Operators who want to show and test short passenger flights, between a city's edge and its centre, need a pilotless single-seat passenger multicopter. Anyone should be able to step in, sit down, strap in and be flown without touching a control. Each craft is built to order for one operator, who keeps it for years and has his own mechanics repair it in a plain hangar. First flights are made under a safety tether that hangs straight down from a crane. The craft stands and flies outdoors, rain included.

The maker is a small vehicle builder. It has machining, sheet metal, welding, tube work, woodwork, plastics forming, printing and electronics assembly, and suppliers for castings, mouldings, rubber and finishing. It has no access to composite lay-up.

| Need | Target or limit |
|---|---|
| Yearly volume | 3 |
| Payload | one person, 150 kg |
| Flight at full payload | 15 min, landing with 15 % charge |
| Trip | 15 km at 90 km/h |
| Empty mass | 250 kg |
| Mean power in flight | 90 kW |
| Battery voltage, for the operators' chargers | 88.8 V nominal |
| Rotor speed in loaded hover, for noise | 5,300 rpm |
| Cabin floor while speeding up or braking at 0.3 g, any direction | within 5° of level |
| Battery failure in flight | all rotors stay powered to a landing |
| Parked size, width × length × height | 5.4 × 4.0 × 3.3 m |
| Doorway | 800 mm wide at hip and shoulder, 1,150 mm high at its middle |
| Tether | hook needs a 30 mm eye; carries the empty craft |
| Upright hard landing | 2 g |
| Push at the tail on the ground | 0.6 kN, any direction |
| Passenger restraint, fore and aft | 3 g |
| Push on the shut door from inside | 0.5 kN |

The designer's answer:

**What must be lifted**

1. I size for 450 kg at take-off: about 300 kg of craft with its cables, and 150 kg of payload. This estimate is already above the 250 kg asked, because without laminates the shell is formed plastic and the structure is metal.

2. Sixteen rotors each lift 450 × 9.81 / 16 = 276 N. Eight rotors of the same total disc area would be 1,078 mm across, with a tip speed of 299 m/s at 5,300 rpm. Sixteen 762 mm propellers run at 211 m/s, so they win on noise. I allow 400 N at full thrust, 1.45 times hover, to be tested.

3. Each propeller sits directly on a bought outrunner. Hover takes about 5.9 kW at the shaft, and 5,900 / 555 rad/s = 10.6 N m. The motor is rated at 11 N m, with 20 N m at peak. The margin in steady hover is thin: the motor's heating must be measured on a stand, and a larger one chosen if it runs too hot.

**Keeping the floor level**

4. Braking at 0.3 g needs a thrust lean of atan 0.3 = 17°. With fixed rotors the cabin leans as much, which the brief rules out. Motorised gimbals would add eight drives. I group the rotors in four modules of four, each on a free universal joint. Raising two rotors by 25 N and lowering two by 25 N gives 4 × 25 × 0.424 = 42 N m of tilting moment, so the rotors steer the module themselves.

5. Stop rings end the lean at 30°, and at 20° where a rear module leans toward its stay. Even 20° gives 0.36 g. Without power a module sinks onto a rubber pad.

6. The joint has a steel cross with 16 mm ground journals in needle bearings, between 7075 yokes. The cross is hollow, so the cables pass through the pivot and hardly change length. A bellows keeps rain out.

7. Spokes are 40 × 1.2 mm 7075 tube. At the hub's edge, 400 N × 528 mm / 1,378 mm³ = 153 MPa, under a third of yield.

**Getting in between the rotors**

8. In plan, the front and rear discs leave only 280 mm between them beside the cabin, so a side door is out. At the rear, the level discs stay 780 mm from the centreline. The door goes there, and the seat faces it. The rear pivots are 2,044 mm high and the front ones 635 mm.

9. The front arms dip to the ground, and their elbows serve as feet. A stand under the tail is the third support. Separate skids would only add mass.

10. The arms are 60 × 2 mm 42CrMo4 tube. The worst section is at a rear arm's outer bolt, whose holes lie at top and bottom: 1,600 N × 1,076 mm / 3,970 mm³ = 434 MPa with upright thrust. With the thrust leaning 24° inward the lever grows to about 1,300 mm and the stress to about 520 MPa. The pivot also lies 499 mm behind the socket, and this twist makes it about 540 MPa. The same tube in 6061 (276 MPa) would yield; toughened steel offers 650 MPa or more.

11. The frame is welded 6061 box tube. Rails carry the floor, a portal frames the door and holds the rear arms, and a two-plate spar holds the front arms. The arms are bedded in epoxy in turned sockets, with two M10 bolts each.

**Energy and a lost battery**

12. Four 24-cell packs of 88.8 V and 66 Ah hold 23.4 kWh. They hang under the floor, one for each module. A single pack would be simpler, but its failure would stop everything.

13. A trunk ties the packs through 400 A fuses. Hover takes about 110 kW, so each module draws 110,000 / 4 / 88.8 = 310 A. With one pack lost, the others give 413 A each, below their 500 A fuses.

14. Two 70 mm² cables run inside each arm to copper rings in the hub. They are clamped there, so no pull reaches the rings. A bus cable follows the same way.

**Shell, mast and door**

15. At three a year, moulds for injection cannot pay back. ABS panels are vacuum-formed over plugs: 5 mm for the deep front, 3 mm for belly and door, 2 mm for the sides. The window is 2 mm polycarbonate. Lap strips behind the seams carry the bonds.

16. The tether must leave above the blades. A rear blade tip can rise to 2,044 + 195 + 490 = 2,729 mm, so the mast carries its eye to about 2.9 m.

17. The door's foam seal is squeezed from 11 to 8 mm. A turning latch draws the door in, a switch senses its tongue, and a solenoid bolt bars it in flight.

**Making**

- Sawn and drilled: frame tubes, spokes, mast. Bent: arms, hoop.
- Turned or milled: arm heads, hubs, yokes, crosses, pods, latch.
- Laser-cut, some folded: spar, battery cases, seat stand, tail stand, formers, cushions.
- Formed: panels, strips, seat. Routed: plywood floor.
- Printed in PA12: domes, ducts, covers, stop rings.
- Bought: motors, controllers, propellers, cells, contactors, bearings, bellows, harness, stays.

**Assembly and service**

1. Weld the frame in a jig.
2. Hang the packs; fit floor, avionics and seat.
3. Fit formers and lap strips; bond on belly, sides and window.
4. Pull the looms through the arms; bed and bolt the arms.
5. Fit mast, door, front panel and stays.
6. Build joints, hubs and pods. Test stop circuit and motor directions, then fit the propellers.

Packs leave through the door once seat, avionics and floor are out. That is slow, but it keeps the belly free of hatches.

**Check against the brief**

| Target | Verdict |
|---|---|
| 3 a year | met: no piece needs a hard mould |
| 150 kg payload | lift met on paper, 276 of 400 N; to be tested |
| 15 min, 15 % left | missed: 92 kW × 0.25 h = 23 kWh, 98 % of the packs; the computer lands the craft by its charge, with 15 % left: after 0.85 × 23.4 / 92 h = 13 min at that mean, sooner if it hovers longer |
| 15 km at 90 km/h | to be tested; estimate 79 % of charge |
| 250 kg empty | missed: about 300 kg |
| 90 kW mean | narrowly missed: 92 kW estimated |
| 88.8 V | met: 24 cells × 3.7 V = 88.8 V |
| 5,300 rpm | to be tested |
| Level floor at 0.3 g | joint travel met from a hover, 17° of 20°; air drag at speed and cabin trim to be tested |
| One battery lost | to be tested: the fuses allow it in hover, but 413 A from 66 Ah cells is a 6.3 C discharge |
| Parked size | met: 4.84 × 3.67 × 2.94 m at any module lean, within 5.4 × 4.0 × 3.3 m |
| Doorway | height met, 1,305 mm against 1,150 mm; width missed: 880 mm between the posts, but the rear arms' sockets and cables leave only about 640 mm some 0.9 m above the floor; posts and sockets must move out (800 − 640) / 2 = 80 mm a side, and the cabin's rear with them |
| Tether | 30 mm eye met; hanging within 4° of the mast's axis to be tested; a catch at a wider angle missed |
| 2 g landing | to be tested; 2.7 kN on each tail post |
| 0.6 kN at the tail | met in the posts, 31 MPa if one takes it all diagonally and 30 MPa from a fore-and-aft push at the stand's end, of about 110 MPa beside a weld; welds to be tested |
| 3 g restraint | to be tested; back-frame legs carry 3.0 kN and buckle near 7 kN |
| 0.5 kN on the door | to be tested at its bonds |
| Outdoors, in rain | to be tested: joints, seams and door are sealed, but motors, pods and packs have open air ways |
| Flown without touching a control | to be tested: computer and sensors are drawn, the flight software isn't shown |

**Weak spots**

- The cell modules need 5.86 kWh / 22.7 kg = 258 Wh/kg, which calls for the best pouch cells, of about 350 Wh/kg. They must also give 310 / 66 = 4.7 C in hover, 6.3 C after a lost pack and up to 750 / 66 = 11.4 C for the seconds of full thrust; if no cell does all this, the packs must grow.
- If one rotor stops, its opposite must idle too. The module then lifts 800 N of the 1,104 N it needs and controls one tilt axis. This case is not cleared. With the diagonal module eased to match, so that it counts as two rotors, the load is 4,415 / 12 = 368 N a rotor, or 10.6 × 368 / 276 = 14.1 N m: the motors must hold that to a landing, and the idle rotor must reverse to steer the second axis. That leaves 400 − 368 = 32 N a rotor for steering, so the motors are to be proved at both thrusts on a test stand, and the steering on the tether with the craft empty, then off it over closed ground with 150 kg of ballast, all before a passenger flies.
- The mast yields at about 220 N sideways, so a tether carrying the craft must pull within 4° of its axis. The mast, its foot and the hoop must be sized for the widest angle and hardest snatch of a catch, which adds mass.
- A skidding touchdown is reckoned at 2 g with a drag of 0.6 of the load, and is to be tested; rubber on dry concrete can grip harder. Each tail post then takes 0.6 × 2,700 N × 274 mm = 444 N m. Askew, a 30 mm square tube would reach about 217 MPa, where 6061 beside a weld yields near 110 MPa. The posts are 40 × 50 × 3.5 mm tube, which reaches about 89 MPa and would yield at a drag of about 0.75. Braces on the posts would bar the belly, which slides up over them. So if the tests show a drag near 0.75 or above, the posts need a thicker wall, or the pads a sole that grips less.
- In that skid the passenger pulls the seat's back frame sideways with about 150 × 1.2 × 9.81 / 2 = 883 N. Unbraced, its legs would bend to 125 MPa at their welds. A diagonal 20 mm tube between the two legs farthest from the seat takes 1.5 kN instead, and buckles near 6 kN.
- Beside its welds the frame may reach three quarters of yield at full thrust, an estimate to be tested. Fatigue over years of flights must still be worked out, here and at the holes in arms and spokes, and walls thickened where it governs.
- The modules park askew on their pads. Before lift-off the computer levels them by their own rotors, and it keeps the craft down until the tilt sensors read level; to be tested on the tether.
- For the buyer: are 13 min, 300 kg and 92 kW acceptable? Bigger packs would add mass and power. The answer isn't in yet.

The model that follows does not yet have the stronger mast, a cure for the stopped rotor or the wider doorway; these three, the fatigue sums and the buyer's answer hold up its release.

design.py (build123d, millimetres) builds the pieces and their assembly, and ends with product, the parts list, where each made piece names the folder of its shop programs. Its other words: bodies: what moves as one, the first standing still; joins: how the copies of a body hold; joints: a tree, each at 0 in the pose drawn; stops: copies that meet at the end of a range; cables: drawn only; order: each copy with the way it comes from, and how far; show: about six seconds of the product at work; slings: cloth or cord fast to two bodies; carries: the load of its use; yearly: how many are made in a year; spec: the ratings, loads, sizes and flows of such a product; drives: what moves each axis; tools: tool points with their payload; balances: it walks, flies, swims or balances. Part 1 of 5:

FILE: design.py
"""Pilotless single-seat air taxi: an egg-shaped cabin carried by four quadcopter modules on passive universal joints."""
import functools
import math

from build123d import *


# Cabin skin. Its own axes are x across, u to the rear and w up, and it stands nose down.
CABIN_AT, CABIN_LEAN = (0, 175, 728), 6
EGG = [  # level w, centre u, half length, half width
    (-707, 90, 0, 0), (-677, 69, 318, 272), (-589, 13, 595, 463), (-450, -59, 805, 555), (-269, -123, 937, 588),
    (-58, -154, 998, 603), (169, -135, 1000, 607), (395, -63, 953, 594), (606, 52, 860, 562), (787, 188, 716, 508),
    (927, 316, 519, 407), (1014, 407, 273, 233), (1044, 439, 0, 0)]
EGG_FULL, EGG_TAPER = 2.4, 0.15  # fullness of the plan, and how much wider its rear is
EGG_BANDS, EGG_POINTS, EGG_POLE = 24, 32, 1.5
SKIN_T, FRONT_T, SIDE_T = 3, 5, 2
BELLY_SEAMS = (-520, 20)  # the underside is formed as chin, belly and stern
BOND, EDGE_BOND = 0.2, 0.12  # glue lines on a face and at a former's edge
SEAM_GAP = 1.5  # each panel is trimmed so far short of its seam, which sealant fills
LAP, LAP_T = 20, 2  # a strip behind each seam reaches so far under either panel
LINING = SKIN_T + BOND + LAP_T
FAR = 1400
FORMER_T = 5  # formers
SILL_W, ARCH_U = -FORMER_T / 2, FORMER_T / 2
SILL_WIDE, RIM_WIDE = 25, 65
WINDOW_X = 300
JAMB_U, DOOR_GAP = 560, 8  # door
RIM_U = JAMB_U + FORMER_T + DOOR_GAP
DOOR_U = RIM_U + FORMER_T
SEAL_FROM, SEAL_WIDE, SEAL_T = 50, 10, 11  # soft EPDM foam, 5 kPa as squeezed: 220 N on the door, 2.4 N m at its handle
ROOT_COVER_D, ROOT_COVER_T, ROOT_COLLAR_D, ROOT_COLLAR_L = 150, 4, 72, 235
MAST_COVER_D, MAST_COVER_T, MAST_NOTCH_D, MAST_NOTCH_BACK, MAST_WAY_D, ARM_PORT = 170, 6, 80, 15, 44, 62
FINDER_D, FINDER_HOLE, LATCH_HOLE = 30, 30.5, 20.03
BELLY_VENTS = [(30, 85, 0, 70), (60, 560, 50, 90)]  # diameter, y, z below the skin and pitch of the drains and of the batteries' air inlets
WELL_AT, WELL_D, WELL_PITCH, WELL_DEPTH, WELL_T = (94, 150), 76, 100, 46, 3  # key and stop button lie sunk in the right side, by the door

# Welded frame, sized for the softer metal beside its seams
TUBE_WALL, LIGHT_WALL, TUBE_CORNER = 3.5, 2, 3.8
RAIL_X, RAIL_Z, RAIL_W, RAIL_H, RAIL_FRONT = 290, 320, 40, 80, -530
HEEL_L, HEEL_H, HEEL_MITRE = 60, 30, 30
BEARER_W, BEARER_H, BEARER_TOP, BEARER_Y, BEARER_PITCH = 60, 30, 340, 80, 470
PORTAL_W, PORTAL_D, PORTAL_MID = 50, 80, 232
PORTAL_U, PORTAL_FRONT = JAMB_U - PORTAL_D / 2, JAMB_U - PORTAL_D
POST_X, POST_L, CORNER_L, CORNER_ANGLE = 465, 870, 280, 30
CORNER_RUN, CORNER_RISE = CORNER_L * math.sin(math.radians(CORNER_ANGLE)), CORNER_L * math.cos(math.radians(CORNER_ANGLE))
BEAM_L, PORTAL_HALF = 2 * (POST_X - CORNER_RUN), POST_L / 2 + CORNER_RISE
POST_MITRE, BEAM_MITRE = CORNER_ANGLE / 2, 45 - CORNER_ANGLE / 2
POST_SCREWS, BEAM_SCREWS = (-380, -130, 120, 380), (-200, 200)
POST_JAMB_SCREWS = (120, 380)
HOOP_TUBE, HOOP_R, DOUBLER_LEG, DOUBLER_GAP = 30, 150, 120, 0.15
HOOP_U = FORMER_T + HOOP_TUBE / 2
HOOP_X, HOOP_FOOT, HOOP_TOP, HOOP_CHAMFER = 525, -402, 920, 260
HOOP_SCREWS = [(HOOP_X, 60), (HOOP_X, 520), (395, 790), (110, HOOP_TOP)]
ROOF_RAIL_X = 180
SPAR_Y, SPAR_T, SPAR_BOTTOM, SPAR_TOP, SPAR_HALF, SPAR_CUT, SPAR_LIP = -480, 3, 260, 520, 425, (90, 120), 28
SPAR_HOLE_D, SPAR_HOLE_Z, SPAR_HOLE_PITCH = 120, 385, 150
COVER_HALF, COVER_SCREW_X, COVER_SCREW_Y = 240, 220, 54
SOCKET_D, SOCKET_AF, SOCKET_L, SOCKET_LIP, SOCKET_WAY, SOCKET_BOLTS = 72, 70, 150, 4, 52, (25, 125)
SOCKET_HOLE, VENT_D = SOCKET_D + 0.2, 4
STAND_Y, STAND_POST, STAND_HALF, STAND_MID, STAND_END, STAND_FOOT, STAND_T = 680, 50, 530, 85, 170, 40, 3  # the posts are as wide as the rails, and so deep
STAND_HORN, STAND_BOLTS, GROUND_PAD = 30, (32, 72), (120, 76, 6)
EDGE_BREAK, STAND_CORNER_R = 0.3, 3  # on cut edges and corners that a hand meets
MAIN_D, LEAD_D, BUS_CABLE_D, AUXILIARY_D, PHASE_D, CONTROL_D, SIGNAL_D = 14.5, 6, 6, 6, 5, 4, 3  # cables
CLEAT_WAYS, CLEAT_WAY_Z = [(15, MAIN_D), (32, MAIN_D), (45, BUS_CABLE_D)], 11  # from the screw, cable
PILOT_D, RIVET_NUT_HOLE, RIVET_NUT_HEAD = 3.3, 9, 1.5

# Main arms
ARM_D, ARM_WALL, ARM_R, ARM_BOLT_HOLE = 60, 2, 120, 10.2
ARM_BED = 0.2  # epoxy round each end of an arm takes up the tube's tolerance of 0.25 on its diameter
FRONT_SOCKET, FRONT_DROOP, FRONT_ROOT_L = (285, SPAR_Y, 472), 30, 400
FRONT_ELBOW, FRONT_KNEE_Z, FRONT_PIVOT = (828, -545, -10.2), 410, (1480, -750, 635)
REAR_SOCKET_X, REAR_SOCKET_W, REAR_ROOT_L = 384, 489, 350
REAR_KNEE_Z, REAR_PIVOT, MAST_Y = 1785, (1585, 1140, 2044), 40

# Universal joint, from its pivot
TILT, STAY_TILT = 30, 20  # the stop rings end a module's lean in every direction, and a rear module's toward its stay
RING_IN, RING_OUT, RING_PAD_Z, RING_PAD_T, RING_SCREW_R, RING_FOOT, RING_THREAD = 58, 70, 18, 5, 64, 8, 10
STAY_HEADING = math.degrees(math.atan2(REAR_PIVOT[1] - MAST_Y, REAR_PIVOT[0]))
HEAD_D, HEAD_UNDER, HEAD_EDGE, HEAD_FLAT_D, SPIGOT_L, HEAD_WAY, HEAD_SCREW_AT = 144, 68, 62, 92, 60, 38, (15, 45)
YOKE_D, YOKE_FLOOR, YOKE_FACE, YOKE_WAY, YOKE_PCD, REGISTER = 100, 42, 52, 36, 74, 3
EAR_IN, EAR_OUT, EAR_R = 29.1, 44.5, 16.5
CROSS, CROSS_H, CROSS_CUT, CROSS_WAY, CROSS_MOUTH, PEG_LEAD_IN = 56, 24, 13, 35.5, 2, 0.6
CROSS_LINER_WAY = 32
JOURNAL_D, JOURNAL_L, PEG_D, PEG_L, PRESS = 16, 13, 12, 10, 0.04
MAGNET_D, MAGNET_T, MAGNET_POCKET, MAGNET_SUNK = 6, 3, 6.1, 2.5
HOLDER_D, HOLDER_L, HOLDER_POCKET = 11.9, 7, 12  # an aluminium holder keeps the magnet 3 mm from the steel
CUP_D, CUP_AT, CLIP_AT, CLIP_GROOVE, CLIP_SLOT = 22, 29.4, 41.5, 23, 1.1  # HK1612 needle cup, DIN 472 circlip
CUP_SEAT = CUP_D - 0.03  # R6, as a drawn cup wants in light alloy
THRUST_D, THRUST_T = 28, 1
BOARD_T = 1.6
SENSOR_R, SENSOR_L, SENSOR_HOLES, SENSOR_PLUG = 12, 26, [(20, -7), (20, 7)], (5, -6)
BELLOWS_D, BELLOWS_ROOT_D, BELLOWS_WALL, BELLOWS_FOLDS, BELLOWS_NECK = 195, 168, 2, 4, 10

# Modules: pivot, pitch and roll as parked, and the angle of each propeller
MODULES = {
    "front right": ((-FRONT_PIVOT[0], *FRONT_PIVOT[1:]), 19, -20, (85, 75, 145, 95)),
    "front left": (FRONT_PIVOT, 17, -16, (90, 155, 105, 50)),
    "rear right": ((-REAR_PIVOT[0], *REAR_PIVOT[1:]), -19, -6, (165, 20, 70, 60)),
    "rear left": (REAR_PIVOT, -19, 6, (125, 75, 165, 95))}
ROTOR_R, SPOKE_Z, SPOKE_ANGLE = 600, 80, 45
SPOKE_D, SPOKE_WALL, SPOKE_FROM, SPOKE_L = 40, 1.2, 34, 560
SPLIT = 0.2  # each clamp half stops short of the spoke's axis
HUB_D, HUB_TOP, HUB_BAY, HUB_BAY_Z, HUB_WAY, HUB_PIN_AT, HUB_CLAMP = 144, 104, 65, 59, 62, 60, (56, 27)
HUB_BOTTOM, HUB_BAY_R, HUB_EDGE, HUB_THREAD, CAP_THREAD = YOKE_FACE - REGISTER, 5.5, 0.5, 14, 10
PIN_D, PIN_L, PIN_PROUD, SPOKE_PIN_HOLE = 5, 12, 3, 5.1
DOME_TOP, DOME_WALL, DOME_LAP, DOME_SCREW_R, DOME_FLOOR = 200, 2.5, 2, 63, 4
DOME_SEAT_R = HUB_D / 2 - DOME_WALL - 0.3
DOME_WELL_D, DOME_WELL_LIP = 9, 145  # above its lip each screw's well opens outward
BUS_D, BUS_WAY, BUS_T, BUS_POST_R, BUS_EAR, BUS_TAB, BUS_POSTS, LINER_T = 96, 64, 3, 45, 12, 19, (10, 15), 1  # under the dome
JOINT_MAIN_X, BUS_MAIN_X, BUS_LEAD_R, BUS_LEAD_ANGLE, BUS_SIGNAL_Y = 7.5, 10.5, 26, 12, 14
BUS_Z = (HUB_TOP + BUS_POSTS[0], HUB_TOP + sum(BUS_POSTS) + BUS_T)
MAIN_LUG, LEAD_LUG = (8, 19, 4, 16.5, 22), (5, 14, 2, 8, 12)  # screw, its distance from the cable, palm's thickness, barrel's diameter and length
CLINCH_NUTS = {5: (6.4, 8.7, 2), 8: (10.5, 12.7, 5.5)}  # hole, body, height
RELIEF, RELIEF_GAP, RELIEF_SCREW_X, RELIEF_FOOT_Y, RELIEF_SLOT = (52, 11, 10), 0.5, 21, 23, (7.2, 16)  # half of the cables' clamp in the hub
DAMPER_D = DAMPER_H = 15
DAMPER_Z = BUS_Z[1] + BUS_T + BUS_POSTS[1]
ATTITUDE_D, ATTITUDE_Z = 106, DAMPER_Z + DAMPER_H
POD_HALF, POD_FLAT, POD_NOSE, POD_UP, POD_DOWN, POD_WALL, POD_ROOF, POD_FLOOR = 47, 21, (26, 10), 64, 40, 2, 4, 3
POD_RIB, POD_POCKET_R, POD_WELL, POD_CLAMP, POD_SUNK = (-10, -6), 10.5, (33, 42), (-26, 27), 8
POD_LEAD_X, POD_VENT_Y, POD_VENT_D, POD_SHAFT_D, POD_EDGES, POD_THREAD, POD_SUNK_D = 35, 32, 14, 10, (1, 2), 16, 11
POD_VENTS = [(3, -36), (3, 36)]  # the motor's leads come down through the second
POD_CORE, POD_CORE_AT, POD_SUMP, POD_SUMP_Y = (16, 38), (-18, 31.5), (33, 15), 12.5  # lightening holes under the motor and pockets beside the dowel
POD_BASE_CORE, POD_BASE_CORE_AT = (12, 34), (-14, 34)  # lightening holes beside the clamp screws
ESC, ESC_X, ESC_SCREW_Y = (28, 48, 84), 23, 15  # speed controller
MOTOR_PLUG, MOTOR_PLUG_AT = (14, 20, 24), (-24, 20)  # on its inner face, as y and z
MOTOR_D, MOTOR_H, MOTOR_SEAT, MOTOR_PCD, STATOR_D, STATOR_L, STATOR_Z, MOTOR_TUBE_D = 98, 66, 72, 50, 88, 42, 13, 36
MOTOR_BEARING, MOTOR_BEARING_Z = (12, 28, 8), (1, 48)
PROP_HUB_D, PROP_HUB_T, PROP_PITCH, PROP_PILOT, PROP_PCD, PROP_PLATE_D, PROP_PLATE_T = 44, 18, 267, 10, 23, 36, 3
BLADE = [(14, 24, 14, 0.2), (32, 30, 12, 0.35), (52, 43, 9, 0.55), (75, 56, 8, 0.85), (100, 64, 7, 1), (130, 68, 6, 1), (165, 67, 6, 1), (205, 62, 5, 1),
         (250, 55, 4, 1), (295, 46, 4, 1), (335, 36, 3, 1), (360, 28, 2, 1), (374, 20, 2, 1), (381, 10, 1, 1)]  # radius, chord, thickness, share of the pitch angle
AIRFOIL = [(-0.4, 0), (-0.3, 0.45), (-0.05, 0.62), (0.3, 0.42), (0.56, 0.08), (0.56, -0.1), (0.3, -0.18), (-0.05, -0.32), (-0.3, -0.33)]

# Mast, with the eye for the safety tether, and stays
MAST_D, MAST_WALL, MAST_FROM, MAST_L = 25, 3, 1575, 1275
MAST_FOOT_W, MAST_FOOT_FRONT, MAST_FOOT_REAR, MAST_FOOT_FLOOR, MAST_BOLT_AT = 40, 20, 84, 5, 20
MAST_SOCKET, MAST_DRAIN, MAST_COVER_TOP = MAST_D + 0.2, 6, 140
CAP_D, CAP_L, CAP_BORE_L, CAP_PIN_AT, CAP_PIN_HOLE, EYE_THREAD = 32, 95, 60, 30, 6, 12
COLLAR_H, COLLAR_WALL, COLLAR_LUG, COLLAR_EYE, COLLAR_SLIT, COLLAR_JAW, COLLAR_SCREW = 20, 6, 20, 22, 2, 16, 11
COLLAR_LEAD_IN = 1
MAST_COLLAR_Z, ARM_COLLAR_Z = (1725, 1765), 1860  # undersides
STAY_D, STAY_L, STAY_TERMINAL, STAY_THREAD = 6, 1796, (12, 80), 25  # they steady the parked arms, and go slack in flight

# Door fittings
HINGE_X, HINGE_W = -556, (130, 620)
HINGE_U = RIM_U - DOOR_GAP / 2
LEAF_L, LEAF_H, LEAF_T, KNUCKLE_R, LEAF_SCREW_X, LEAF_SCREW_Z = 64, 32, 7, 9, 52, (10, 24)
HINGE_PLATE, HINGE_PLATE_X = (80, 20, 8), -POST_X - PORTAL_W / 2  # its inner edge lies on the post
DOOR_OPEN, BUFFER_AT, BUFFER_D, BUFFER_H = 114, (118.5, 119.5), 50, 11  # the buffer's latitude and longitude
HINGE_BORE, HINGE_PIN_D, HINGE_PIN_HEAD = 8, 7.94, (12, 4)
LATCH_X, LATCH_TUBE, LATCH_TUBE_L, SPINDLE_D, BUSH_SEAT, BUSH_L, BUSH_FLANGE = 412, (20, 2.5), 320, 12, 16, 14, (24, 2)
STRIKER_X, STRIKER_W, STRIKER_SCREW, STRIKER_RAMP = 453, 22, 50, [(12, 8), (42, 2.5), (57, 2.5)]  # along the post, height
KEEPER_BACK, KEEPER_HALF, KEEPER_UNDER, KEEPER_TOP = 9.5, 23, 27, 37  # the striker's bridge over the tongue
LOCK_AT, LOCK_D, LOCK_L, LOCK_NOSE, LOCK_BOLT_D, LOCK_STROKE = (-12.5, 2), 20, 40, 12, 6, 12
FEELER_AT, FEELER_D, FEELER_L, FEELER_GAP = (3, 2), 8, 30, 1.5  # the switch that senses the tongue
LATCH_U, CROSS_PIN_L = PORTAL_FRONT - STRIKER_RAMP[0][1], 24
HANDLE_L, HANDLE_HUB, HANDLE_TIP, HANDLE_T, HANDLE_EDGE, HANDLE_BORE, CROSS_PIN = 100, 28, 18, 16, 4.5, 12.1, 4
LATCH_TURN, LATCH_SLOT_AT, LATCH_SLOT_W = 90, 30, 5  # a pin in the spindle runs in a slot across the tube

# Batteries, floor, seat and avionics
PACK_X, PACK, PACK_T, PACK_FLANGE, PACK_SCREW, LID_T = 140, (250, 404, 196), 1, 234, (95, 220), 0.4
PACK_Z = BEARER_TOP + RIVET_NUT_HEAD + PACK_T
CELLS, CELLS_Y, CELLS_SCREWS = (240, 290, 186), 50, (180, 240)
PACK_PLUG, PACK_PLUG_Z, PACK_POLE_X, PACK_CUTOUT, PACK_SOCKET_SCREW_X, PACK_SOCKET_DEPTH = (70, 68, 44), -118, 15, (60, 34), 44, 15
PLUG_ROW = 9  # each pole takes a main above its middle and a tie cable below
LINK_L, LINK_W, TERMINAL_Y, TERMINAL_H, TERMINAL_THREAD = 66, 22, -174, 16, 12  # copper links, bolted from above
CONTACTOR, CONTACTOR_POLE_Y, CONTACTOR_SCREW_Y = (58, 80, 72), 14, 34
CONTACTOR_AT = (PACK_POLE_X + math.sqrt(LINK_L ** 2 - (LINK_L / 2 - CONTACTOR_POLE_Y) ** 2), TERMINAL_Y + LINK_L / 2)
PACK_INLET, PACK_INLET_Z, PACK_INLET_PITCH, PACK_INLETS = (10, 50), -64, 17, 13
FAN, FAN_Y, FAN_WAY, FAN_PITCH = (92, 92, 38), 135, 88, 82.5  # standard 92 mm fan under each pack
DUCT_D, DUCT_WALL, DUCT_GAP = 93, 1.5, 1
TIE_BOX, TIE_FLANGE, TIE_SCREW_X, TIE_GLAND_X = (140, 56, 110), (180, 30, 3), 80, (30, 12)
FLOOR_HALF, FLOOR_WAIST, FLOOR_Y, FLOOR_T, FLOOR_SCREWS = 400, 320, (-395, 686), 12, (-200, 480, 620)
FLOOR_SLOT, FLOOR_SLOT_AT = (320, 44), 122  # both lie inside the seat stand
FLOOR_POCKETS, FLOOR_POCKET_DEPTH = [(510, 400, -170), (340, 160, 220)], 9  # width, length and y: behind the seat and under the avionics, where nobody treads
FLOOR_Z = RAIL_Z + RAIL_H / 2
SEAT_Z, SEAT_STAND_Y, SEAT_STAND, SEAT_STAND_T, SEAT_STAND_FOOT, SEAT_APRON, SEAT_STAND_PLATE_Y = 600, 220, (510, 340), 2.5, 312, 80, 120
SEAT_HIP_Y, SEAT_DEPTH, SEAT_WIDE, SEAT_PAN, SEAT_BACK, SEAT_DRAFT, SEAT_R, SEAT_EDGE_R, SEAT_WALL = 230, 320, 520, 47, 28, 10, 90, 40, 3
SEAT_BOLTS = [(x, y) for y in (-135, 125) for x in (-140, 140)]  # on the stand, y toward the seat's back
SEAT_SLEEVE_D, SEAT_HOLE = 12, 12.5
BRACE_Y, BRACE_DOWN, BRACE_H, BRACE_T, BRACE_HOLE_D, BRACE_HOLE_PITCH = 160, 148, 156, 1.5, 8, 40
BACK_BAR_Y, BACK_BAR_Z, BACK_BAR_L, BACK_LEG, BACK_LEG_X, BACK_SPREAD = 420, 600, 580, 20, 275, 160  # the frame behind the seat's back, from the stand's top
FOOT_PLATE, FOOT_PLATE_X, FOOT_BOLT_Y = (50, 80, 8), 287, 26
CUSHION_T, SEAT_CUSHION, BACK_CUSHION, BACK_CUSHION_AT = 25, (330, 340), (300, 460), 380
STRAP_W, STRAP_T, STRAP_X = 46, 2, 38
ANCHOR_W, ANCHOR_T, ANCHOR_TOE, ANCHOR_HEEL, ANCHOR_H, ANCHOR_SLOT_Z = 58, 3, 13, 20, 26, 16
CHARGER_DOWN, CHARGER_HOLE, SWITCH_HOLE = 48, 28.3, 22.3
GUARD_D, GUARD_H, GUARD_T, CHARGER_D, CHARGER_DEPTH = 60, 44, 1.5, 28, 24
TRAY_Y, TRAY, TRAY_T, TRAY_FOOT, TRAY_SCREW = SEAT_STAND_Y, (370, 150, 24), 2, 211, (200, 55)
COMPUTER, COMPUTER_HOLES = (180, 130), (166, 116)
COMPUTER_PLUGS = {  # x along the front (-1) or rear (1) edge
    "bus": [(x, edge) for edge in (-1, 1) for x in (-66, 66)], "pack": [(x, edge) for edge in (-1, 1) for x in (-46, 46)],
    "satellites": [(-18, -1), (18, -1)], "radio": [(0, -1)], "range": [(0, 1)], "door": [(22, 1)], "stop": [(-14, 1)], "key": [(-25, 1)]}
COMPUTER_FEEDS, COMPUTER_CHARGE = [(1, -20), (1, 20), (-1, -20)], (-1, 20)  # side and y of the plugs for both converters and the backup battery
CONVERTER, CONVERTER_AT, BACKUP, BACKUP_X, BOX_SCREW_Y = (54, 64, 28), (143, 34), (44, 110, 34), -143, 20
GNSS_U, GNSS, RADIO, AERIAL_SCREW_X = 200, (60, 18), (70, 46, 20), 20  # the compasses stand on the roof rails, far from the mains

SPAR_BEND, STAND_BEND, PACK_BEND, SEAT_STAND_BEND, TRAY_BEND = 4, 4, 2, 3, 2.5  # inside radii
TAPPING_HOLE = 5  # clears a 4.2 tapping screw
FORMER_HOLE = 6.5  # lets the skin grow and shrink on the frame
PITCHES = {3: 0.5, 4: 0.7, 5: 0.8, 6: 1, 8: 1.25, 10: 1.5, 12: 1.75}
FINE_PITCH = 1
TAP_DRILL = {3: 2.5, 4: 3.3, 5: 4.2, 6: 5, 8: 6.8, 10: 8.5, 12: 10.2}
CLEAR = {3: 3.4, 4: 4.5, 5: 5.5, 6: 6.6, 8: 9, 10: 11}
SIDES = (-1, 1)
UP = (Align.CENTER, Align.CENTER, Align.MIN)
DOWN = (Align.CENTER, Align.CENTER, Align.MAX)


def sin(degrees):
    return math.sin(math.radians(degrees))


def cos(degrees):
    return math.cos(math.radians(degrees))


def tan(degrees):
    return math.tan(math.radians(degrees))


def polar(radius, degrees):
    return radius * cos(degrees), radius * sin(degrees)


def frame(origin, z, x):
    return Plane(origin, x_dir=x, z_dir=z).location


def point(at, *xyz):
    return (at * Pos(*xyz)).position


def way(at, *xyz):
    return (point(at, *xyz) - at.position).normalized()


CABIN = Pos(*CABIN_AT) * Rot(CABIN_LEAN, 0, 0)
TO_CABIN = CABIN.inverse()
FRONT_ROOT = frame(FRONT_SOCKET, (cos(FRONT_DROOP), 0, -sin(FRONT_DROOP)), (0, 1, 0))  # z out along the arm, x along the bolts
REAR_ROOT = CABIN * frame((REAR_SOCKET_X, PORTAL_U, REAR_SOCKET_W), (1, 0, 0), (0, 0, 1))
ELBOW_DRAIN = Pos(*FRONT_ELBOW[:2], ARM_D / 2) * Rot(210, 0, 0) * Pos(0, 0, ARM_D / 2 + 5)  # behind the foot
MAST = Pos(0, MAST_Y, MAST_FROM)
HOOP_PATH = [(RAIL_X + RAIL_W / 2, HOOP_FOOT), (HOOP_X, HOOP_FOOT), (HOOP_X, HOOP_TOP - HOOP_CHAMFER), (HOOP_X - HOOP_CHAMFER, HOOP_TOP)]
HOOP_PATH += [(-x, w) for x, w in HOOP_PATH[::-1]]
RAIL_L = CABIN_AT[1] + (PORTAL_FRONT - (RAIL_Z - CABIN_AT[2]) * sin(CABIN_LEAN)) / cos(CABIN_LEAN) - RAIL_FRONT
BEARER_L = 2 * RAIL_X - RAIL_W
STAND_Z = GROUND_PAD[2] + STAND_T
STAND_POST_Z = GROUND_PAD[2]  # the posts stand on the pads
STAND_POST_L = RAIL_Z - RAIL_H / 2 - STAND_POST_Z
FOOT_Y = [SEAT_STAND_Y + y for end in SIDES for y in (end * SEAT_STAND_PLATE_Y, end * BACK_SPREAD - BACK_BAR_Y)]  # of the stand and the back frame in turn
SEAT_STAND_BOLTS, BACK_BOLTS = [[(side * RAIL_X, y + end * FOOT_BOLT_Y) for side in SIDES for y in FOOT_Y[k::2] for end in SIDES] for k in range(2)]
PACKS = [Pos(side * PACK_X, BEARER_Y + end * BEARER_PITCH / 2, PACK_Z) * Rot(0, 0, 90 + 90 * end) for end in SIDES for side in SIDES]
JAMB_SCREWS = ([(side * POST_X, PORTAL_MID + at) for side in SIDES for at in POST_JAMB_SCREWS]
               + [(x, PORTAL_MID + end * PORTAL_HALF) for end in SIDES for x in BEAM_SCREWS])
ARCH_SCREWS = [(side * x, w) for side in SIDES for x, w in HOOP_SCREWS]
STAND_TOP = Pos(0, SEAT_STAND_Y, SEAT_Z) * Rot(0, 0, 180)  # the passenger steps in and sits down facing the door
SEAT = Pos(0, SEAT_HIP_Y) * Rot(SEAT_PAN, 0, 0) * Rot(0, 180, 0) * Pos(0, 0, -SEAT_DEPTH)
SPINDLE_L = LATCH_TUBE_L + 2 * (BUSH_FLANGE[1] + HANDLE_T) + 0.4


# ---------------------------------------------------------------- common features

def outline(points, radius=0, plane=Plane.XY):
    with BuildSketch(plane) as shape:
        with BuildLine():
            Polyline(*points, close=True)
        make_face()
        if radius:
            fillet(shape.vertices(), radius)
    return shape.sketch


def turned(points):
    """Half section of a round piece, as (radius, z)."""
    return outline(points, plane=Plane.XZ)


def strip(points, thickness, radius, plane):
    """Section of bent sheet along its middle line."""
    with BuildSketch(plane) as shape:
        with BuildLine():
            FilletPolyline(*points, radius=radius + thickness / 2)
        trace(line_width=thickness)
    return shape.sketch


def bore(d, depth, mode=Mode.SUBTRACT):
    """A hole downward from each current location."""
    Cylinder(d / 2, depth, align=DOWN, mode=mode)


def tapped(size, depth):
    """A blind tapped hole, drilled three pitches deeper."""
    bore(size, depth)
    bore(TAP_DRILL[size], depth + 3 * PITCHES[size])


def through(d, length, rotation=(0, 0, 0)):
    Cylinder(d / 2, length, rotation=rotation, mode=Mode.SUBTRACT)


ALONG_X, ALONG_Y = (0, 90, 0), (90, 0, 0)


# ---------------------------------------------------------------- cabin skin

@functools.cache
def egg_row(latitude):
    """Level, centre and half sizes on one smooth wave through the rows."""
    rows = EGG + [(w, u, -a, -b) for w, u, a, b in EGG[-2:0:-1]]
    halves = [(latitude - 360 * k / len(rows)) / 2 + 1e-9 for k in range(len(rows))]
    return [sum(row[i] * sin(len(rows) * h) / (len(rows) * tan(h)) for row, h in zip(rows, halves)) for i in range(4)]


def egg_point(latitude, longitude, wall=0):
    if wall:
        up = egg_point(latitude + 0.01, longitude) - egg_point(latitude - 0.01, longitude)
        along = egg_point(latitude, longitude + 0.01) - egg_point(latitude, longitude - 0.01)
        return egg_point(latitude, longitude) - along.cross(up).normalized() * wall
    w, u, a, b = egg_row(latitude)
    x, y = polar((abs(cos(longitude)) ** EGG_FULL + abs(sin(longitude)) ** EGG_FULL) ** (-1 / EGG_FULL), longitude)
    return Vector(b * x * (1 + EGG_TAPER * y), u + a * y, w)


def on_egg(latitude, longitude):
    """A place on the skin, z outward."""
    at = egg_point(latitude, longitude)
    return Plane(at, z_dir=at - egg_point(latitude, longitude, 1)).location


@functools.cache
def egg(wall=0, start=90):
    """The cabin's body, or the room inside a wall, lofted in bands that close at the longitude start."""
    rings = []
    for i in range(2 * EGG_BANDS + 1):
        latitude = EGG_POLE + (90 - EGG_POLE) * i / EGG_BANDS
        points = [egg_point(latitude, start + 360 * k / EGG_POINTS, wall) for k in range(EGG_POINTS)]
        if i in (0, 2 * EGG_BANDS):
            points = [Vector(p.X, p.Y, points[0].Z) for p in points]
        rings.append(Wire([Edge.make_spline(points, periodic=True, parameters=list(range(EGG_POINTS + 1)))]))
    bands = [face for k in range(0, 2 * EGG_BANDS, 2) for face in Shell.make_loft(rings[k:k + 3]).faces()]
    return Solid(Shell([Face(rings[0]), Face(rings[-1]), *bands]))


def zone(x=(-FAR, FAR), u=(-FAR, FAR), w=(-FAR, FAR)):
    return Solid.make_box(x[1] - x[0], u[1] - u[0], w[1] - w[0], Plane((x[0], u[0], w[0])))


def layer(outer, inner, start=90, **limits):
    """What lies between two depths under the cabin's surface, within the limits."""
    with BuildPart() as skin:
        add(zone(**limits))
        add(egg(outer, start), mode=Mode.INTERSECT)
        add(egg(inner, start), mode=Mode.SUBTRACT)
    return skin.part


def panel(start=90, thickness=SKIN_T, **limits):
    return layer(SKIN_T - thickness, SKIN_T, start, **{axis: (low + SEAM_GAP, high - SEAM_GAP) for axis, (low, high) in limits.items()})


def lap_strip(start=90, **limits):
    return layer(SKIN_T + BOND, LINING, start, **limits)


def across_u(u):
    return Plane((0, u, 0), x_dir=(1, 0, 0), z_dir=(0, -1, 0))


@functools.cache
def seam(axis, at, inset=0, wall=0):
    """The section of the skin, or of the room inside a wall, on a plane of the cabin: a flat face, smaller by the inset."""
    plane = {"u": across_u(at), "w": Plane.XY.offset(at)}[axis]
    edge = plane.to_local_coords((egg(wall, 90) & Face.make_rect(2 * FAR, 2 * FAR, plane)).face()).outer_wire()
    middle, points = edge.bounding_box().center(), []
    for k in range(72):
        place, tangent = edge @ (k / 72), edge % (k / 72)
        normal = Vector(-tangent.Y, tangent.X)
        points.append((place.X, place.Y) + normal * math.copysign(inset, normal.dot(middle - place)))
    with BuildSketch() as shape:
        with BuildLine():
            Spline(*points, periodic=True)
        make_face()
    return shape.sketch


def handed(at, side):
    """A place on the left (+x) side, or its mirror image on the right."""
    flip = lambda v: Vector(side * v.X, v.Y, v.Z)
    return frame(flip(at.position), flip(way(at, 0, 0, 1)), flip(way(at, 1, 0, 0)))


MAST_NOTCH = TO_CABIN * MAST * Pos(0, MAST_NOTCH_BACK, 160)


def make_front_panel():
    with BuildPart() as front:
        add(panel(thickness=FRONT_T, u=(-FAR, ARCH_U), w=(SILL_W, FAR)))
        with Locations(MAST_NOTCH):
            bore(MAST_NOTCH_D, 160)
    return front.part


DUCTS = [TO_CABIN * pack * Pos(0, FAN_Y, -PACK[2] - FAN[2] - DUCT_GAP) for pack in PACKS]
CHIN_HOLES = [(TO_CABIN * handed(FRONT_ROOT, side) * Pos(0, 0, 260), ARM_D + 4) for side in SIDES]
DRAINS, AIR_INLETS = [[(TO_CABIN * Pos(k * pitch, y, z) * Rot(180, 0, 0), d) for k in range(-2, 3)] for d, y, z, pitch in BELLY_VENTS]
BELLY_HOLES = DRAINS + [(at * Pos(0, 0, -100) * Rot(180, 0, 0), DUCT_D - 2 * DUCT_WALL) for at in DUCTS]
STERN_HOLES = (AIR_INLETS + [(TO_CABIN * Pos(side * RAIL_X, STAND_Y, 100) * Rot(180, 0, 0), 66) for side in SIDES]
               + [(Pos(0, EGG[0][1], EGG[0][0] - 20) * Rot(180, 0, 0), FINDER_HOLE)])


def under_panel(u, holes):
    with BuildPart() as under:
        add(panel(u=u, w=(-FAR, SILL_W)))
        for at, d in holes:
            with Locations(at):
                bore(d, 100)
    return under.part


def make_chin():
    return under_panel((-FAR, BELLY_SEAMS[0]), CHIN_HOLES)


def make_belly():
    return under_panel(BELLY_SEAMS, BELLY_HOLES)


def make_stern():
    return under_panel((BELLY_SEAMS[1], JAMB_U), STERN_HOLES)


def make_duct(k):
    """Leads a pack's warm air, and any gas from its cells, out through the belly."""
    to_duct = DUCTS[k].inverse()
    with BuildPart() as duct:
        bore(DUCT_D + LAP, FAN[0], Mode.ADD)
        add(to_duct * egg(LINING, 90), mode=Mode.SUBTRACT)  # leaves a flange
        bore(DUCT_D, FAN[0], Mode.ADD)
        add(to_duct * egg(SKIN_T + BOND, 90), mode=Mode.INTERSECT)
        bore(DUCT_D - 2 * DUCT_WALL, FAN[0])
    return duct.part


@functools.cache
def make_left_side():
    with BuildPart() as side:
        add(panel(thickness=SIDE_T, x=(WINDOW_X, FAR), u=(ARCH_U, JAMB_U), w=(SILL_W, FAR)))
        with Locations(TO_CABIN * REAR_ROOT):
            Cylinder(ARM_PORT / 2, REAR_ROOT_L, align=UP, mode=Mode.SUBTRACT)
    return side.part


WELL_OUT = way(on_egg(*WELL_AT), 0, 0, 1)
WELL = frame(egg_point(*WELL_AT), WELL_OUT, WELL_OUT.cross(Vector(0, 0, 1)))  # y downward
WELLS = [Pos(0, side * WELL_PITCH / 2) for side in SIDES]  # stop button, key


def make_right_side():
    with BuildPart() as side:
        add(mirror(make_left_side(), Plane.YZ, mode=Mode.PRIVATE))
        with Locations(*[WELL * at for at in WELLS]):
            through(WELL_D, WELL_DEPTH)
    return side.part


def make_switch_well():
    with BuildPart() as well:
        with BuildSketch():
            SlotCenterToCenter(WELL_PITCH, WELL_D + 2 * LAP, rotation=90)
        extrude(amount=-WELL_DEPTH)
        add(WELL.inverse() * egg(LINING, 90), mode=Mode.SUBTRACT)  # leaves a flange
        with Locations(*WELLS):
            bore(WELL_D + 2 * WELL_T, WELL_DEPTH + WELL_T, Mode.ADD)
        add(WELL.inverse() * egg(SKIN_T + BOND, 90), mode=Mode.INTERSECT)
        with Locations(*WELLS):
            bore(WELL_D, WELL_DEPTH)
            bore(SWITCH_HOLE, WELL_DEPTH + WELL_T)
        with Locations(WELLS[1] * Pos(0, SWITCH_HOLE / 2, -WELL_DEPTH)):
            Box(3.4, 4, 3 * WELL_T, mode=Mode.SUBTRACT)  # for the key switch's lug
    return well.part


def make_window():
    return panel(thickness=SIDE_T, x=(-WINDOW_X, WINDOW_X), u=(ARCH_U, JAMB_U), w=(0, FAR))


def make_door_skin():
    with BuildPart() as door:
        add(panel(start=0, u=(DOOR_U, FAR)))
        with Locations((LATCH_X, DOOR_U, PORTAL_MID)):
            through(LATCH_HOLE, 2 * LATCH_TUBE_L, ALONG_Y)
    return door.part


@functools.cache
def make_left_root_cover():
    root = TO_CABIN * FRONT_ROOT
    with BuildPart() as ribs:
        with Locations(root * Rot(0, 0, 45), root * Rot(0, 0, 135)):
            Box(ROOT_COVER_D - 8, 10, FRONT_ROOT_L, align=UP)
        add(egg(-3 * ROOT_COVER_T), mode=Mode.INTERSECT)
    with BuildPart() as cover:
        with Locations(root):
            Cylinder(ROOT_COVER_D / 2, FRONT_ROOT_L, align=UP)
        add(egg(-ROOT_COVER_T), mode=Mode.INTERSECT)
        add(ribs.part)
        with Locations(root):
            Cylinder(ROOT_COLLAR_D / 2, ROOT_COLLAR_L, align=UP)
        add(egg(-BOND), mode=Mode.SUBTRACT)
        with Locations(root):
            Cylinder(ARM_D / 2 + 0.4, FRONT_ROOT_L, align=UP, mode=Mode.SUBTRACT)
    return cover.part


def make_right_root_cover():
    with BuildPart() as cover:
        add(mirror(make_left_root_cover(), Plane.YZ, mode=Mode.PRIVATE))
    return cover.part


def make_mast_cover():
    with BuildPart() as cover:
        with Locations(TO_CABIN * MAST):
            Cylinder(MAST_COVER_D / 2, 200, align=UP)
        add(zone(u=(-FAR, -0.8)), mode=Mode.INTERSECT)  # it slides down the mast past the arch
        add(egg(-MAST_COVER_T), mode=Mode.INTERSECT)
        add(egg(SKIN_T - FRONT_T - BOND), mode=Mode.SUBTRACT)
        with Locations(TO_CABIN * MAST * Pos(0, 0, MAST_COVER_TOP)):
            Cylinder(MAST_D / 2 + 6, 30, align=DOWN)  # rain collar
            through(MAST_D + 4, 200)  # the mast may flex without bearing on the skin
    return cover.part


@functools.cache
def make_left_sill_strip():
    return lap_strip(x=(BOND / 2, FAR), u=(-FAR, JAMB_U - LAP - BOND), w=(SILL_W - LAP, SILL_W + LAP))


def make_right_sill_strip():
    with BuildPart() as strip_part:
        add(mirror(make_left_sill_strip(), Plane.YZ, mode=Mode.PRIVATE))
    return strip_part.part


def under_strip(u):
    return lap_strip(u=(u - LAP, u + LAP), w=(-FAR, SILL_W - LAP - BOND))


def make_chin_strip():
    return under_strip(BELLY_SEAMS[0])


def make_stern_strip():
    return under_strip(BELLY_SEAMS[1])


def make_arch_strip():
    with BuildPart() as arch:
        add(lap_strip(u=(ARCH_U - LAP, ARCH_U + LAP), w=(SILL_W + LAP + BOND, FAR)))
        with Locations(MAST_NOTCH * Pos(0, -MAST_NOTCH_BACK)):
            bore(MAST_WAY_D, 160)
    return arch.part


@functools.cache
def make_left_roof_strip():
    return lap_strip(x=(WINDOW_X - LAP, WINDOW_X + LAP), u=(ARCH_U + LAP + BOND, JAMB_U - LAP - BOND), w=(0, FAR))


def make_right_roof_strip():
    with BuildPart() as strip_part:
        add(mirror(make_left_roof_strip(), Plane.YZ, mode=Mode.PRIVATE))
    return strip_part.part


def make_jamb_strip():
    with BuildPart() as ring:
        add(lap_strip(start=0, u=(JAMB_U - LAP, JAMB_U - EDGE_BOND)))
        with Locations(*[TO_CABIN * handed(REAR_ROOT, side) for side in SIDES]):
            Cylinder(ARM_PORT / 2, REAR_ROOT_L, align=UP, mode=Mode.SUBTRACT)
    return ring.part


def make_door_strip():
    return lap_strip(start=0, u=(DOOR_U + EDGE_BOND, DOOR_U + LAP))


def make_sill_former():
    with BuildPart() as former:
        with BuildSketch():
            add(seam("w", -FORMER_T, EDGE_BOND, LINING))
            add(seam("w", -FORMER_T, SILL_WIDE, LINING), mode=Mode.SUBTRACT)
            with Locations((0, JAMB_U + FAR / 2)):
                Rectangle(2 * FAR, FAR, mode=Mode.SUBTRACT)
        extrude(amount=FORMER_T)
    return former.part


def make_arch_former():
    inside = HOOP_TUBE / 2 - 1
    x, top, cut = HOOP_X - inside, HOOP_TOP - inside, HOOP_CHAMFER - 2 * inside * (1 - tan(22.5)) + inside * (1 - tan(22.5))
    opening = [(x, -FAR), (x, top - cut), (x - cut, top), (cut - x, top), (-x, top - cut), (-x, -FAR)]
    with BuildPart() as former:
        with BuildSketch():
            add(seam("u", 0, EDGE_BOND, LINING))
            add(outline(opening, HOOP_R - inside), mode=Mode.SUBTRACT)
            Rectangle(2 * FAR, FAR, align=(Align.CENTER, Align.MAX), mode=Mode.SUBTRACT)
            with Locations(*ARCH_SCREWS):
                Circle(FORMER_HOLE / 2, mode=Mode.SUBTRACT)
        extrude(amount=FORMER_T)
    return former.part


def leaf_screws(side):
    """Screws of the fixed (-1) or the moving (1) hinge leaves, as (x, w)."""
    return [(HINGE_X + LEAF_SCREW_X, w + side * z) for w in HINGE_W for z in LEAF_SCREW_Z]


def make_jamb_former():
    x, w = POST_X - PORTAL_W / 2, PORTAL_HALF - PORTAL_W / 2
    post, beam = POST_L / 2 - PORTAL_W / 2 * tan(POST_MITRE), BEAM_L / 2 - PORTAL_W / 2 * tan(BEAM_MITRE)
    half = [(beam, -w), (x, -post), (x, post), (beam, w)]
    with BuildPart() as former:
        with BuildSketch():
            add(seam("u", JAMB_U))
            with Locations((0, PORTAL_MID)):
                add(outline(half + [(-a, -b) for a, b in half], 40), mode=Mode.SUBTRACT)
            with Locations(*JAMB_SCREWS):
                Circle(FORMER_HOLE / 2, mode=Mode.SUBTRACT)
            with Locations(*leaf_screws(-1)):
                Circle(CLEAR[5] / 2, mode=Mode.SUBTRACT)
        extrude(amount=FORMER_T)
    return former.part


def make_door_rim():
    with BuildPart() as rim:
        with BuildSketch():
            add(seam("u", RIM_U))
            add(seam("u", RIM_U, RIM_WIDE), mode=Mode.SUBTRACT)
            with Locations((LATCH_X + 40, PORTAL_MID)):
                SlotCenterToCenter(80, 60)  # lug for the latch
            with Locations((LATCH_X, PORTAL_MID)):
                Circle(LATCH_TUBE[0] / 2 + BOND, mode=Mode.SUBTRACT)
            with Locations(*leaf_screws(1)):
                Circle(CLEAR[5] / 2, mode=Mode.SUBTRACT)
        extrude(amount=FORMER_T)
    return rim.part


def make_door_seal():
    with BuildPart() as seal:
        with BuildSketch():
            add(seam("u", RIM_U, SEAL_FROM))
            add(seam("u", RIM_U, SEAL_FROM + SEAL_WIDE), mode=Mode.SUBTRACT)
        extrude(amount=SEAL_T)
    return seal.part


# ---------------------------------------------------------------- door fittings

def leaf_outline():
    with BuildSketch() as shape:
        Circle(KNUCKLE_R)
        with Locations((0, -DOOR_GAP / 2)):
            Rectangle(LEAF_L, LEAF_T, align=(Align.MIN, Align.MIN))
        fillet(shape.vertices().filter_by_position(Axis.X, 1, KNUCKLE_R), 7.5)
    return shape.sketch


def make_hinge_leaf():
    with BuildPart() as leaf:
        extrude(Pos(0, 0, -LEAF_H) * leaf_outline(), LEAF_H)
        through(HINGE_BORE, 3 * LEAF_H)
        with Locations(*[(LEAF_SCREW_X, 0, -z) for z in LEAF_SCREW_Z]):
            through(5, 20, ALONG_Y)
    return leaf.part


PLATE_HOLES = [(z - sum(LEAF_SCREW_Z) / 2, HINGE_PLATE_X - HINGE_X - LEAF_SCREW_X - HINGE_PLATE[1] / 2) for z in LEAF_SCREW_Z]


def make_hinge_plate():
    """Backs a leaf: welded to the post behind the jamb, and clamped by the screws behind the door's rim."""
    with BuildPart() as plate:
        Box(*HINGE_PLATE)
        with Locations(*PLATE_HOLES):
            through(CLEAR[5], 2 * HINGE_PLATE[2])
    return plate.part


def make_latch_striker():
    """The tongue climbs the ramp, draws the door onto its seal and ends under the bridge, where the lock's bolt drops behind it."""
    end, foot = STRIKER_RAMP[-1]
    ramp = [(-x, z) for x, z in STRIKER_RAMP]
    bridge = [(KEEPER_HALF, foot), (KEEPER_HALF, KEEPER_TOP), (-KEEPER_HALF, KEEPER_TOP), (-KEEPER_HALF, KEEPER_UNDER),
              (KEEPER_BACK, KEEPER_UNDER), (KEEPER_BACK, STRIKER_RAMP[0][1])]
    with BuildPart() as striker:
        extrude(outline(ramp + [(-end, 0), (end, 0), (end, foot)] + bridge, plane=Plane.XZ), STRIKER_W / 2, both=True)
        with GridLocations(2 * STRIKER_SCREW, 1, 2, 1):
            through(TAPPING_HOLE, STRIKER_W)
        for at, d in ((LOCK_AT, LOCK_NOSE), (FEELER_AT, FEELER_D)):
            with Locations((*at, KEEPER_TOP)):
                bore(d - FINE_PITCH, KEEPER_TOP - KEEPER_UNDER)  # printed at the core's size, and tapped
    return striker.part


HINGE_GRIP = 2 * LEAF_H + 0.3
HINGE_PIN = [(0, HINGE_PIN_HEAD[1]), (HINGE_PIN_HEAD[0] / 2 - 0.5, HINGE_PIN_HEAD[1]), (HINGE_PIN_HEAD[0] / 2, 3.5), (HINGE_PIN_HEAD[0] / 2, 0), (HINGE_PIN_D / 2, 0),
             (HINGE_PIN_D / 2, -HINGE_GRIP), (3, -HINGE_GRIP), (3, -HINGE_GRIP - 0.8), (HINGE_PIN_D / 2, -HINGE_GRIP - 0.8),
             (HINGE_PIN_D / 2, -HINGE_GRIP - 3), (3.3, -HINGE_GRIP - 3.7), (1.15, -HINGE_GRIP - 3.7), (0, -HINGE_GRIP - 1.7)]


def make_hinge_pin():
    with BuildPart() as pin:
        revolve(turned(HINGE_PIN), Axis.Z)
    return pin.part


def round_tube(d, wall, length):
    with BuildPart() as tube:
        with BuildSketch():
            Circle(d / 2)
            Circle(d / 2 - wall, mode=Mode.SUBTRACT)
        extrude(amount=length)
    return tube.part


LATCH_BORE_R = LATCH_TUBE[0] / 2 - LATCH_TUBE[1]
LATCH_SLOT_FLOOR = LATCH_BORE_R * math.cos(math.radians(LATCH_TURN / 2) + math.asin(CROSS_PIN / 2 / LATCH_BORE_R))
STOP_PIN = Pos(0, 0, HANDLE_T + BUSH_FLANGE[1] + 0.2 + LATCH_SLOT_AT) * Rot(0, 0, 180 - LATCH_TURN / 2) * Rot(*ALONG_X)  # on the spindle, z toward the slot


def make_latch_tube():
    with BuildPart() as tube:
        add(round_tube(*LATCH_TUBE, LATCH_TUBE_L))
        with Locations(Pos(0, 0, LATCH_TUBE_L), Rot(180, 0, 0)):
            bore(BUSH_SEAT, BUSH_L + 1)
        with Locations((-LATCH_SLOT_FLOOR - LATCH_TUBE[0] / 2, 0, LATCH_SLOT_AT)):
            Box(LATCH_TUBE[0], LATCH_TUBE[0], LATCH_SLOT_W, mode=Mode.SUBTRACT)
    return tube.part


BUSH_R = BUSH_SEAT / 2 + 0.05
LATCH_BUSH = [(SPINDLE_D / 2 + 0.1, BUSH_FLANGE[1]), (BUSH_FLANGE[0] / 2, BUSH_FLANGE[1]), (BUSH_FLANGE[0] / 2, 0), (BUSH_R, 0),
              (BUSH_R, 1 - BUSH_L), (BUSH_R - 0.5, -BUSH_L), (SPINDLE_D / 2 + 0.1, -BUSH_L)]


def make_latch_bush():
    with BuildPart() as bush:
        revolve(turned(LATCH_BUSH), Axis.Z)
    return bush.part


def make_latch_spindle():
    with BuildPart() as spindle:
        Cylinder(SPINDLE_D / 2, SPINDLE_L, align=UP)
        with Locations((0, 0, HANDLE_T / 2), (0, 0, SPINDLE_L - HANDLE_T / 2)):
            through(CROSS_PIN, 2 * SPINDLE_D, ALONG_Y)
        with Locations(STOP_PIN):
            through(CROSS_PIN, 2 * SPINDLE_D)
    return spindle.part


def handle_outline():
    with BuildSketch() as shape:
        Circle(HANDLE_HUB / 2)
        SlotOverall(HANDLE_L, HANDLE_TIP)
        fillet(shape.vertices().filter_by_position(Axis.X, -HANDLE_HUB / 2 + 1, HANDLE_HUB / 2 - 1), 10)
    return shape.sketch


def make_latch_handle():
    with BuildPart() as handle:
        extrude(handle_outline(), HANDLE_T)
        chamfer(handle.faces().filter_by(Axis.Z).edges(), HANDLE_EDGE)
        through(HANDLE_BORE, 3 * HANDLE_T)
        with Locations((0, 0, HANDLE_T / 2)):
            through(CROSS_PIN, 2 * HANDLE_HUB, ALONG_Y)
    return handle.part

# ---------------------------------------------------------------- frame

def box_tube(length, w, h, wall=TUBE_WALL, start=0, end=0):
    """Box section along x, about its middle; the mitres lengthen its +y side."""
    a, b = w * tan(start), w * tan(end)
    with BuildPart() as tube:
        with BuildSketch(Plane.YZ):
            RectangleRounded(w, h, TUBE_CORNER)
            RectangleRounded(w - 2 * wall, h - 2 * wall, TUBE_CORNER - wall, mode=Mode.SUBTRACT)
        extrude(amount=length / 2 + w, both=True)
        cuts = outline([(-length / 2 + a, -w), (length / 2 - b, -w), (length / 2 + b, w), (-length / 2 - a, w)])
        extrude(cuts, h, both=True, mode=Mode.INTERSECT)
    return tube.part


RAIL_HOLES = ([(y - RAIL_FRONT - RAIL_L / 2, PILOT_D) for y in FLOOR_SCREWS]
              + [(y - RAIL_FRONT - RAIL_L / 2, RIVET_NUT_HOLE) for x, y in SEAT_STAND_BOLTS + BACK_BOLTS if x > 0])


def make_rail():
    with BuildPart() as rail:
        add(box_tube(RAIL_L, RAIL_H, RAIL_W, end=-CABIN_LEAN))
        for x, d in RAIL_HOLES:
            with Locations((x, RAIL_H / 2, 0)):
                through(d, 4 * TUBE_WALL, ALONG_Y)
    return rail.part


def make_rail_heel():
    """Carries the rail's lower part on under the portal's beam."""
    return box_tube(HEEL_L, HEEL_H, RAIL_W, end=HEEL_MITRE)


def bearer_holes(rows):
    return [(side * PACK_X + end * PACK_SCREW[0], row * (BEARER_PITCH / 2 - PACK_SCREW[1])) for row in rows for side in SIDES for end in SIDES]


def bearer(rows):
    with BuildPart() as tube:
        add(box_tube(BEARER_L, BEARER_W, BEARER_H, LIGHT_WALL))
        with Locations(*[(x, y, BEARER_H / 2) for x, y in bearer_holes(rows)]):
            bore(RIVET_NUT_HOLE, 2 * TUBE_WALL)
    return tube.part


def make_end_bearer():
    with BuildPart() as tube:
        add(bearer([1]))
        with Locations(*[(side * TIE_SCREW_X, 0, -BEARER_H / 2) for side in SIDES]):
            through(PILOT_D, 4 * LIGHT_WALL)
    return tube.part


def make_middle_bearer():
    return bearer(SIDES)


def make_portal_beam():
    with BuildPart() as beam:
        add(box_tube(BEAM_L, PORTAL_W, PORTAL_D, start=BEAM_MITRE, end=BEAM_MITRE))
        with Locations(*[(x, 0, PORTAL_D / 2) for x in BEAM_SCREWS]):
            bore(PILOT_D, 2 * TUBE_WALL)
    return beam.part


def make_portal_corner():
    return box_tube(CORNER_L, PORTAL_W, PORTAL_D, start=POST_MITRE, end=BEAM_MITRE)


def make_door_post():
    with BuildPart() as post:
        add(box_tube(POST_L, PORTAL_W, PORTAL_D, start=POST_MITRE, end=POST_MITRE))
        with Locations(*[(x, 0) for x in POST_SCREWS]):
            through(PILOT_D, 2 * PORTAL_D)
        with Locations(*[(side * STRIKER_SCREW, STRIKER_X - POST_X, -PORTAL_D / 2) for side in SIDES]):
            through(PILOT_D, 4 * TUBE_WALL)
        with Locations((REAR_SOCKET_W - PORTAL_MID, 0)):
            through(SOCKET_HOLE, 2 * PORTAL_W, ALONG_Y)
    return post.part


def bent_square(corners, radius):
    """Square tube that starts along x."""
    with BuildPart() as tube:
        with BuildLine() as path:
            FilletPolyline(*corners, radius=radius)
        with BuildSketch(Plane((*corners[0], 0), x_dir=(0, 1, 0), z_dir=(1, 0, 0))):
            RectangleRounded(HOOP_TUBE, HOOP_TUBE, TUBE_CORNER)
            RectangleRounded(HOOP_TUBE - 2 * TUBE_WALL, HOOP_TUBE - 2 * TUBE_WALL, TUBE_CORNER - TUBE_WALL, mode=Mode.SUBTRACT)
        sweep(path=path.line)
    return tube.part


def make_hoop():
    with BuildPart() as hoop:
        add(bent_square(HOOP_PATH, HOOP_R))
        with Locations(*[(x, w, HOOP_TUBE / 2) for x, w in ARCH_SCREWS]):
            bore(PILOT_D, 2 * TUBE_WALL)
    return hoop.part


DOUBLER_CORNER = HOOP_X - HOOP_CHAMFER - HOOP_TUBE * tan(22.5)
DOUBLER_PATH = [(MAST_FOOT_W / 2, 0), (DOUBLER_CORNER, 0), (DOUBLER_CORNER + DOUBLER_LEG * cos(45), -DOUBLER_LEG * sin(45))]


def make_hoop_doubler():
    """Nests under the hoop beside the mast, so that the empty craft may hang from its tether."""
    return bent_square(DOUBLER_PATH, HOOP_R - HOOP_TUBE)


ROOF_RAIL_L = PORTAL_FRONT - FORMER_T - HOOP_TUBE
RECEIVER_HOLES = [(GNSS_U - PORTAL_FRONT + ROOF_RAIL_L / 2 + side * AERIAL_SCREW_X, 0) for side in SIDES]


def make_roof_rail():
    with BuildPart() as rail:
        add(box_tube(ROOF_RAIL_L, HOOP_TUBE, HOOP_TUBE, LIGHT_WALL))
        with Locations(*RECEIVER_HOLES):
            through(CLEAR[4], HOOP_TUBE)  # they also vent the tube for welding
    return rail.part


def make_stand_post():
    with BuildPart() as post:
        add(box_tube(STAND_POST_L, RAIL_W, STAND_POST))
        with Locations(*[(z - STAND_POST_Z - STAND_POST_L / 2, 0) for z in STAND_BOLTS]):
            through(CLEAR[8], 2 * STAND_POST)
    return post.part


SOCKET_OUTSIDE = [(SOCKET_D / 2 - 1, SOCKET_L), (SOCKET_D / 2, SOCKET_L - 1), (SOCKET_D / 2, 1), (SOCKET_D / 2 - 1, 0)]
SOCKET_INSIDE = [(ARM_D / 2 + ARM_BED + 1, SOCKET_L), (ARM_D / 2 + ARM_BED, SOCKET_L - 1), (ARM_D / 2 + ARM_BED, SOCKET_LIP), (SOCKET_WAY / 2, SOCKET_LIP),
                 (SOCKET_WAY / 2, 1), (SOCKET_WAY / 2 + 1, 0)]


def make_arm_socket():
    with BuildPart() as socket:
        revolve(turned(SOCKET_OUTSIDE + SOCKET_INSIDE[::-1]), Axis.Z)
        Box(SOCKET_AF, 2 * SOCKET_D, 3 * SOCKET_L, mode=Mode.INTERSECT)  # flats for the bolts and the spar plates
        with Locations(*[(0, 0, z) for z in SOCKET_BOLTS]):
            through(ARM_BOLT_HOLE, 2 * SOCKET_D, ALONG_X)
    return socket.part


SPAR_BOLTS = [(side * p.X, p.Z) for side in SIDES for p in (point(FRONT_ROOT, 0, 0, z) for z in SOCKET_BOLTS)]
SPAR_SECTION = [(SPAR_T / 2, SPAR_BOTTOM), (SPAR_T / 2, SPAR_TOP - SPAR_T / 2), (SPAR_T + SPAR_LIP, SPAR_TOP - SPAR_T / 2)]


def spar_cutouts():
    """What is cut from the spar plate's web, as (x, z)."""
    with BuildSketch() as holes:
        with Locations((0, SPAR_HOLE_Z)):
            with GridLocations(SPAR_HOLE_PITCH, 1, 3, 1):
                Circle(SPAR_HOLE_D / 2)
        with Locations(*[(side * RAIL_X, RAIL_Z) for side in SIDES]):
            RectangleRounded(RAIL_W + 0.2, RAIL_H + 0.2, TUBE_CORNER)
        with Locations(*SPAR_BOLTS):
            Circle(CLEAR[10] / 2)
        for side in SIDES:
            x, run, rise = side * SPAR_HALF, side * SPAR_CUT[0], SPAR_CUT[1]
            add(outline([(x - run, SPAR_BOTTOM), (x, SPAR_BOTTOM), (x, SPAR_BOTTOM + rise)][::side]))
    return holes.sketch


def make_spar_plate():
    with BuildPart() as plate:
        extrude(strip(SPAR_SECTION, SPAR_T, SPAR_BEND, Plane.YZ), SPAR_HALF, both=True)
        extrude(Plane.XZ * spar_cutouts(), 2 * SPAR_T, both=True, mode=Mode.SUBTRACT)
        with Locations(*[(side * COVER_SCREW_X, COVER_SCREW_Y - SOCKET_AF / 2, SPAR_TOP) for side in SIDES]):
            bore(PILOT_D, SPAR_T)
    return plate.part


def make_spar_cover():
    with BuildPart() as cover:
        with BuildSketch():
            RectangleRounded(2 * COVER_HALF, SOCKET_AF + 2 * (SPAR_T + SPAR_LIP), 8)
            with GridLocations(2 * COVER_SCREW_X, 2 * COVER_SCREW_Y, 2, 2):
                Circle(TAPPING_HOLE / 2, mode=Mode.SUBTRACT)
            Circle(7, mode=Mode.SUBTRACT)
            with GridLocations(2 * AERIAL_SCREW_X, 1, 2, 1):
                Circle(CLEAR[4] / 2, mode=Mode.SUBTRACT)
        extrude(amount=TRAY_T)
    return cover.part
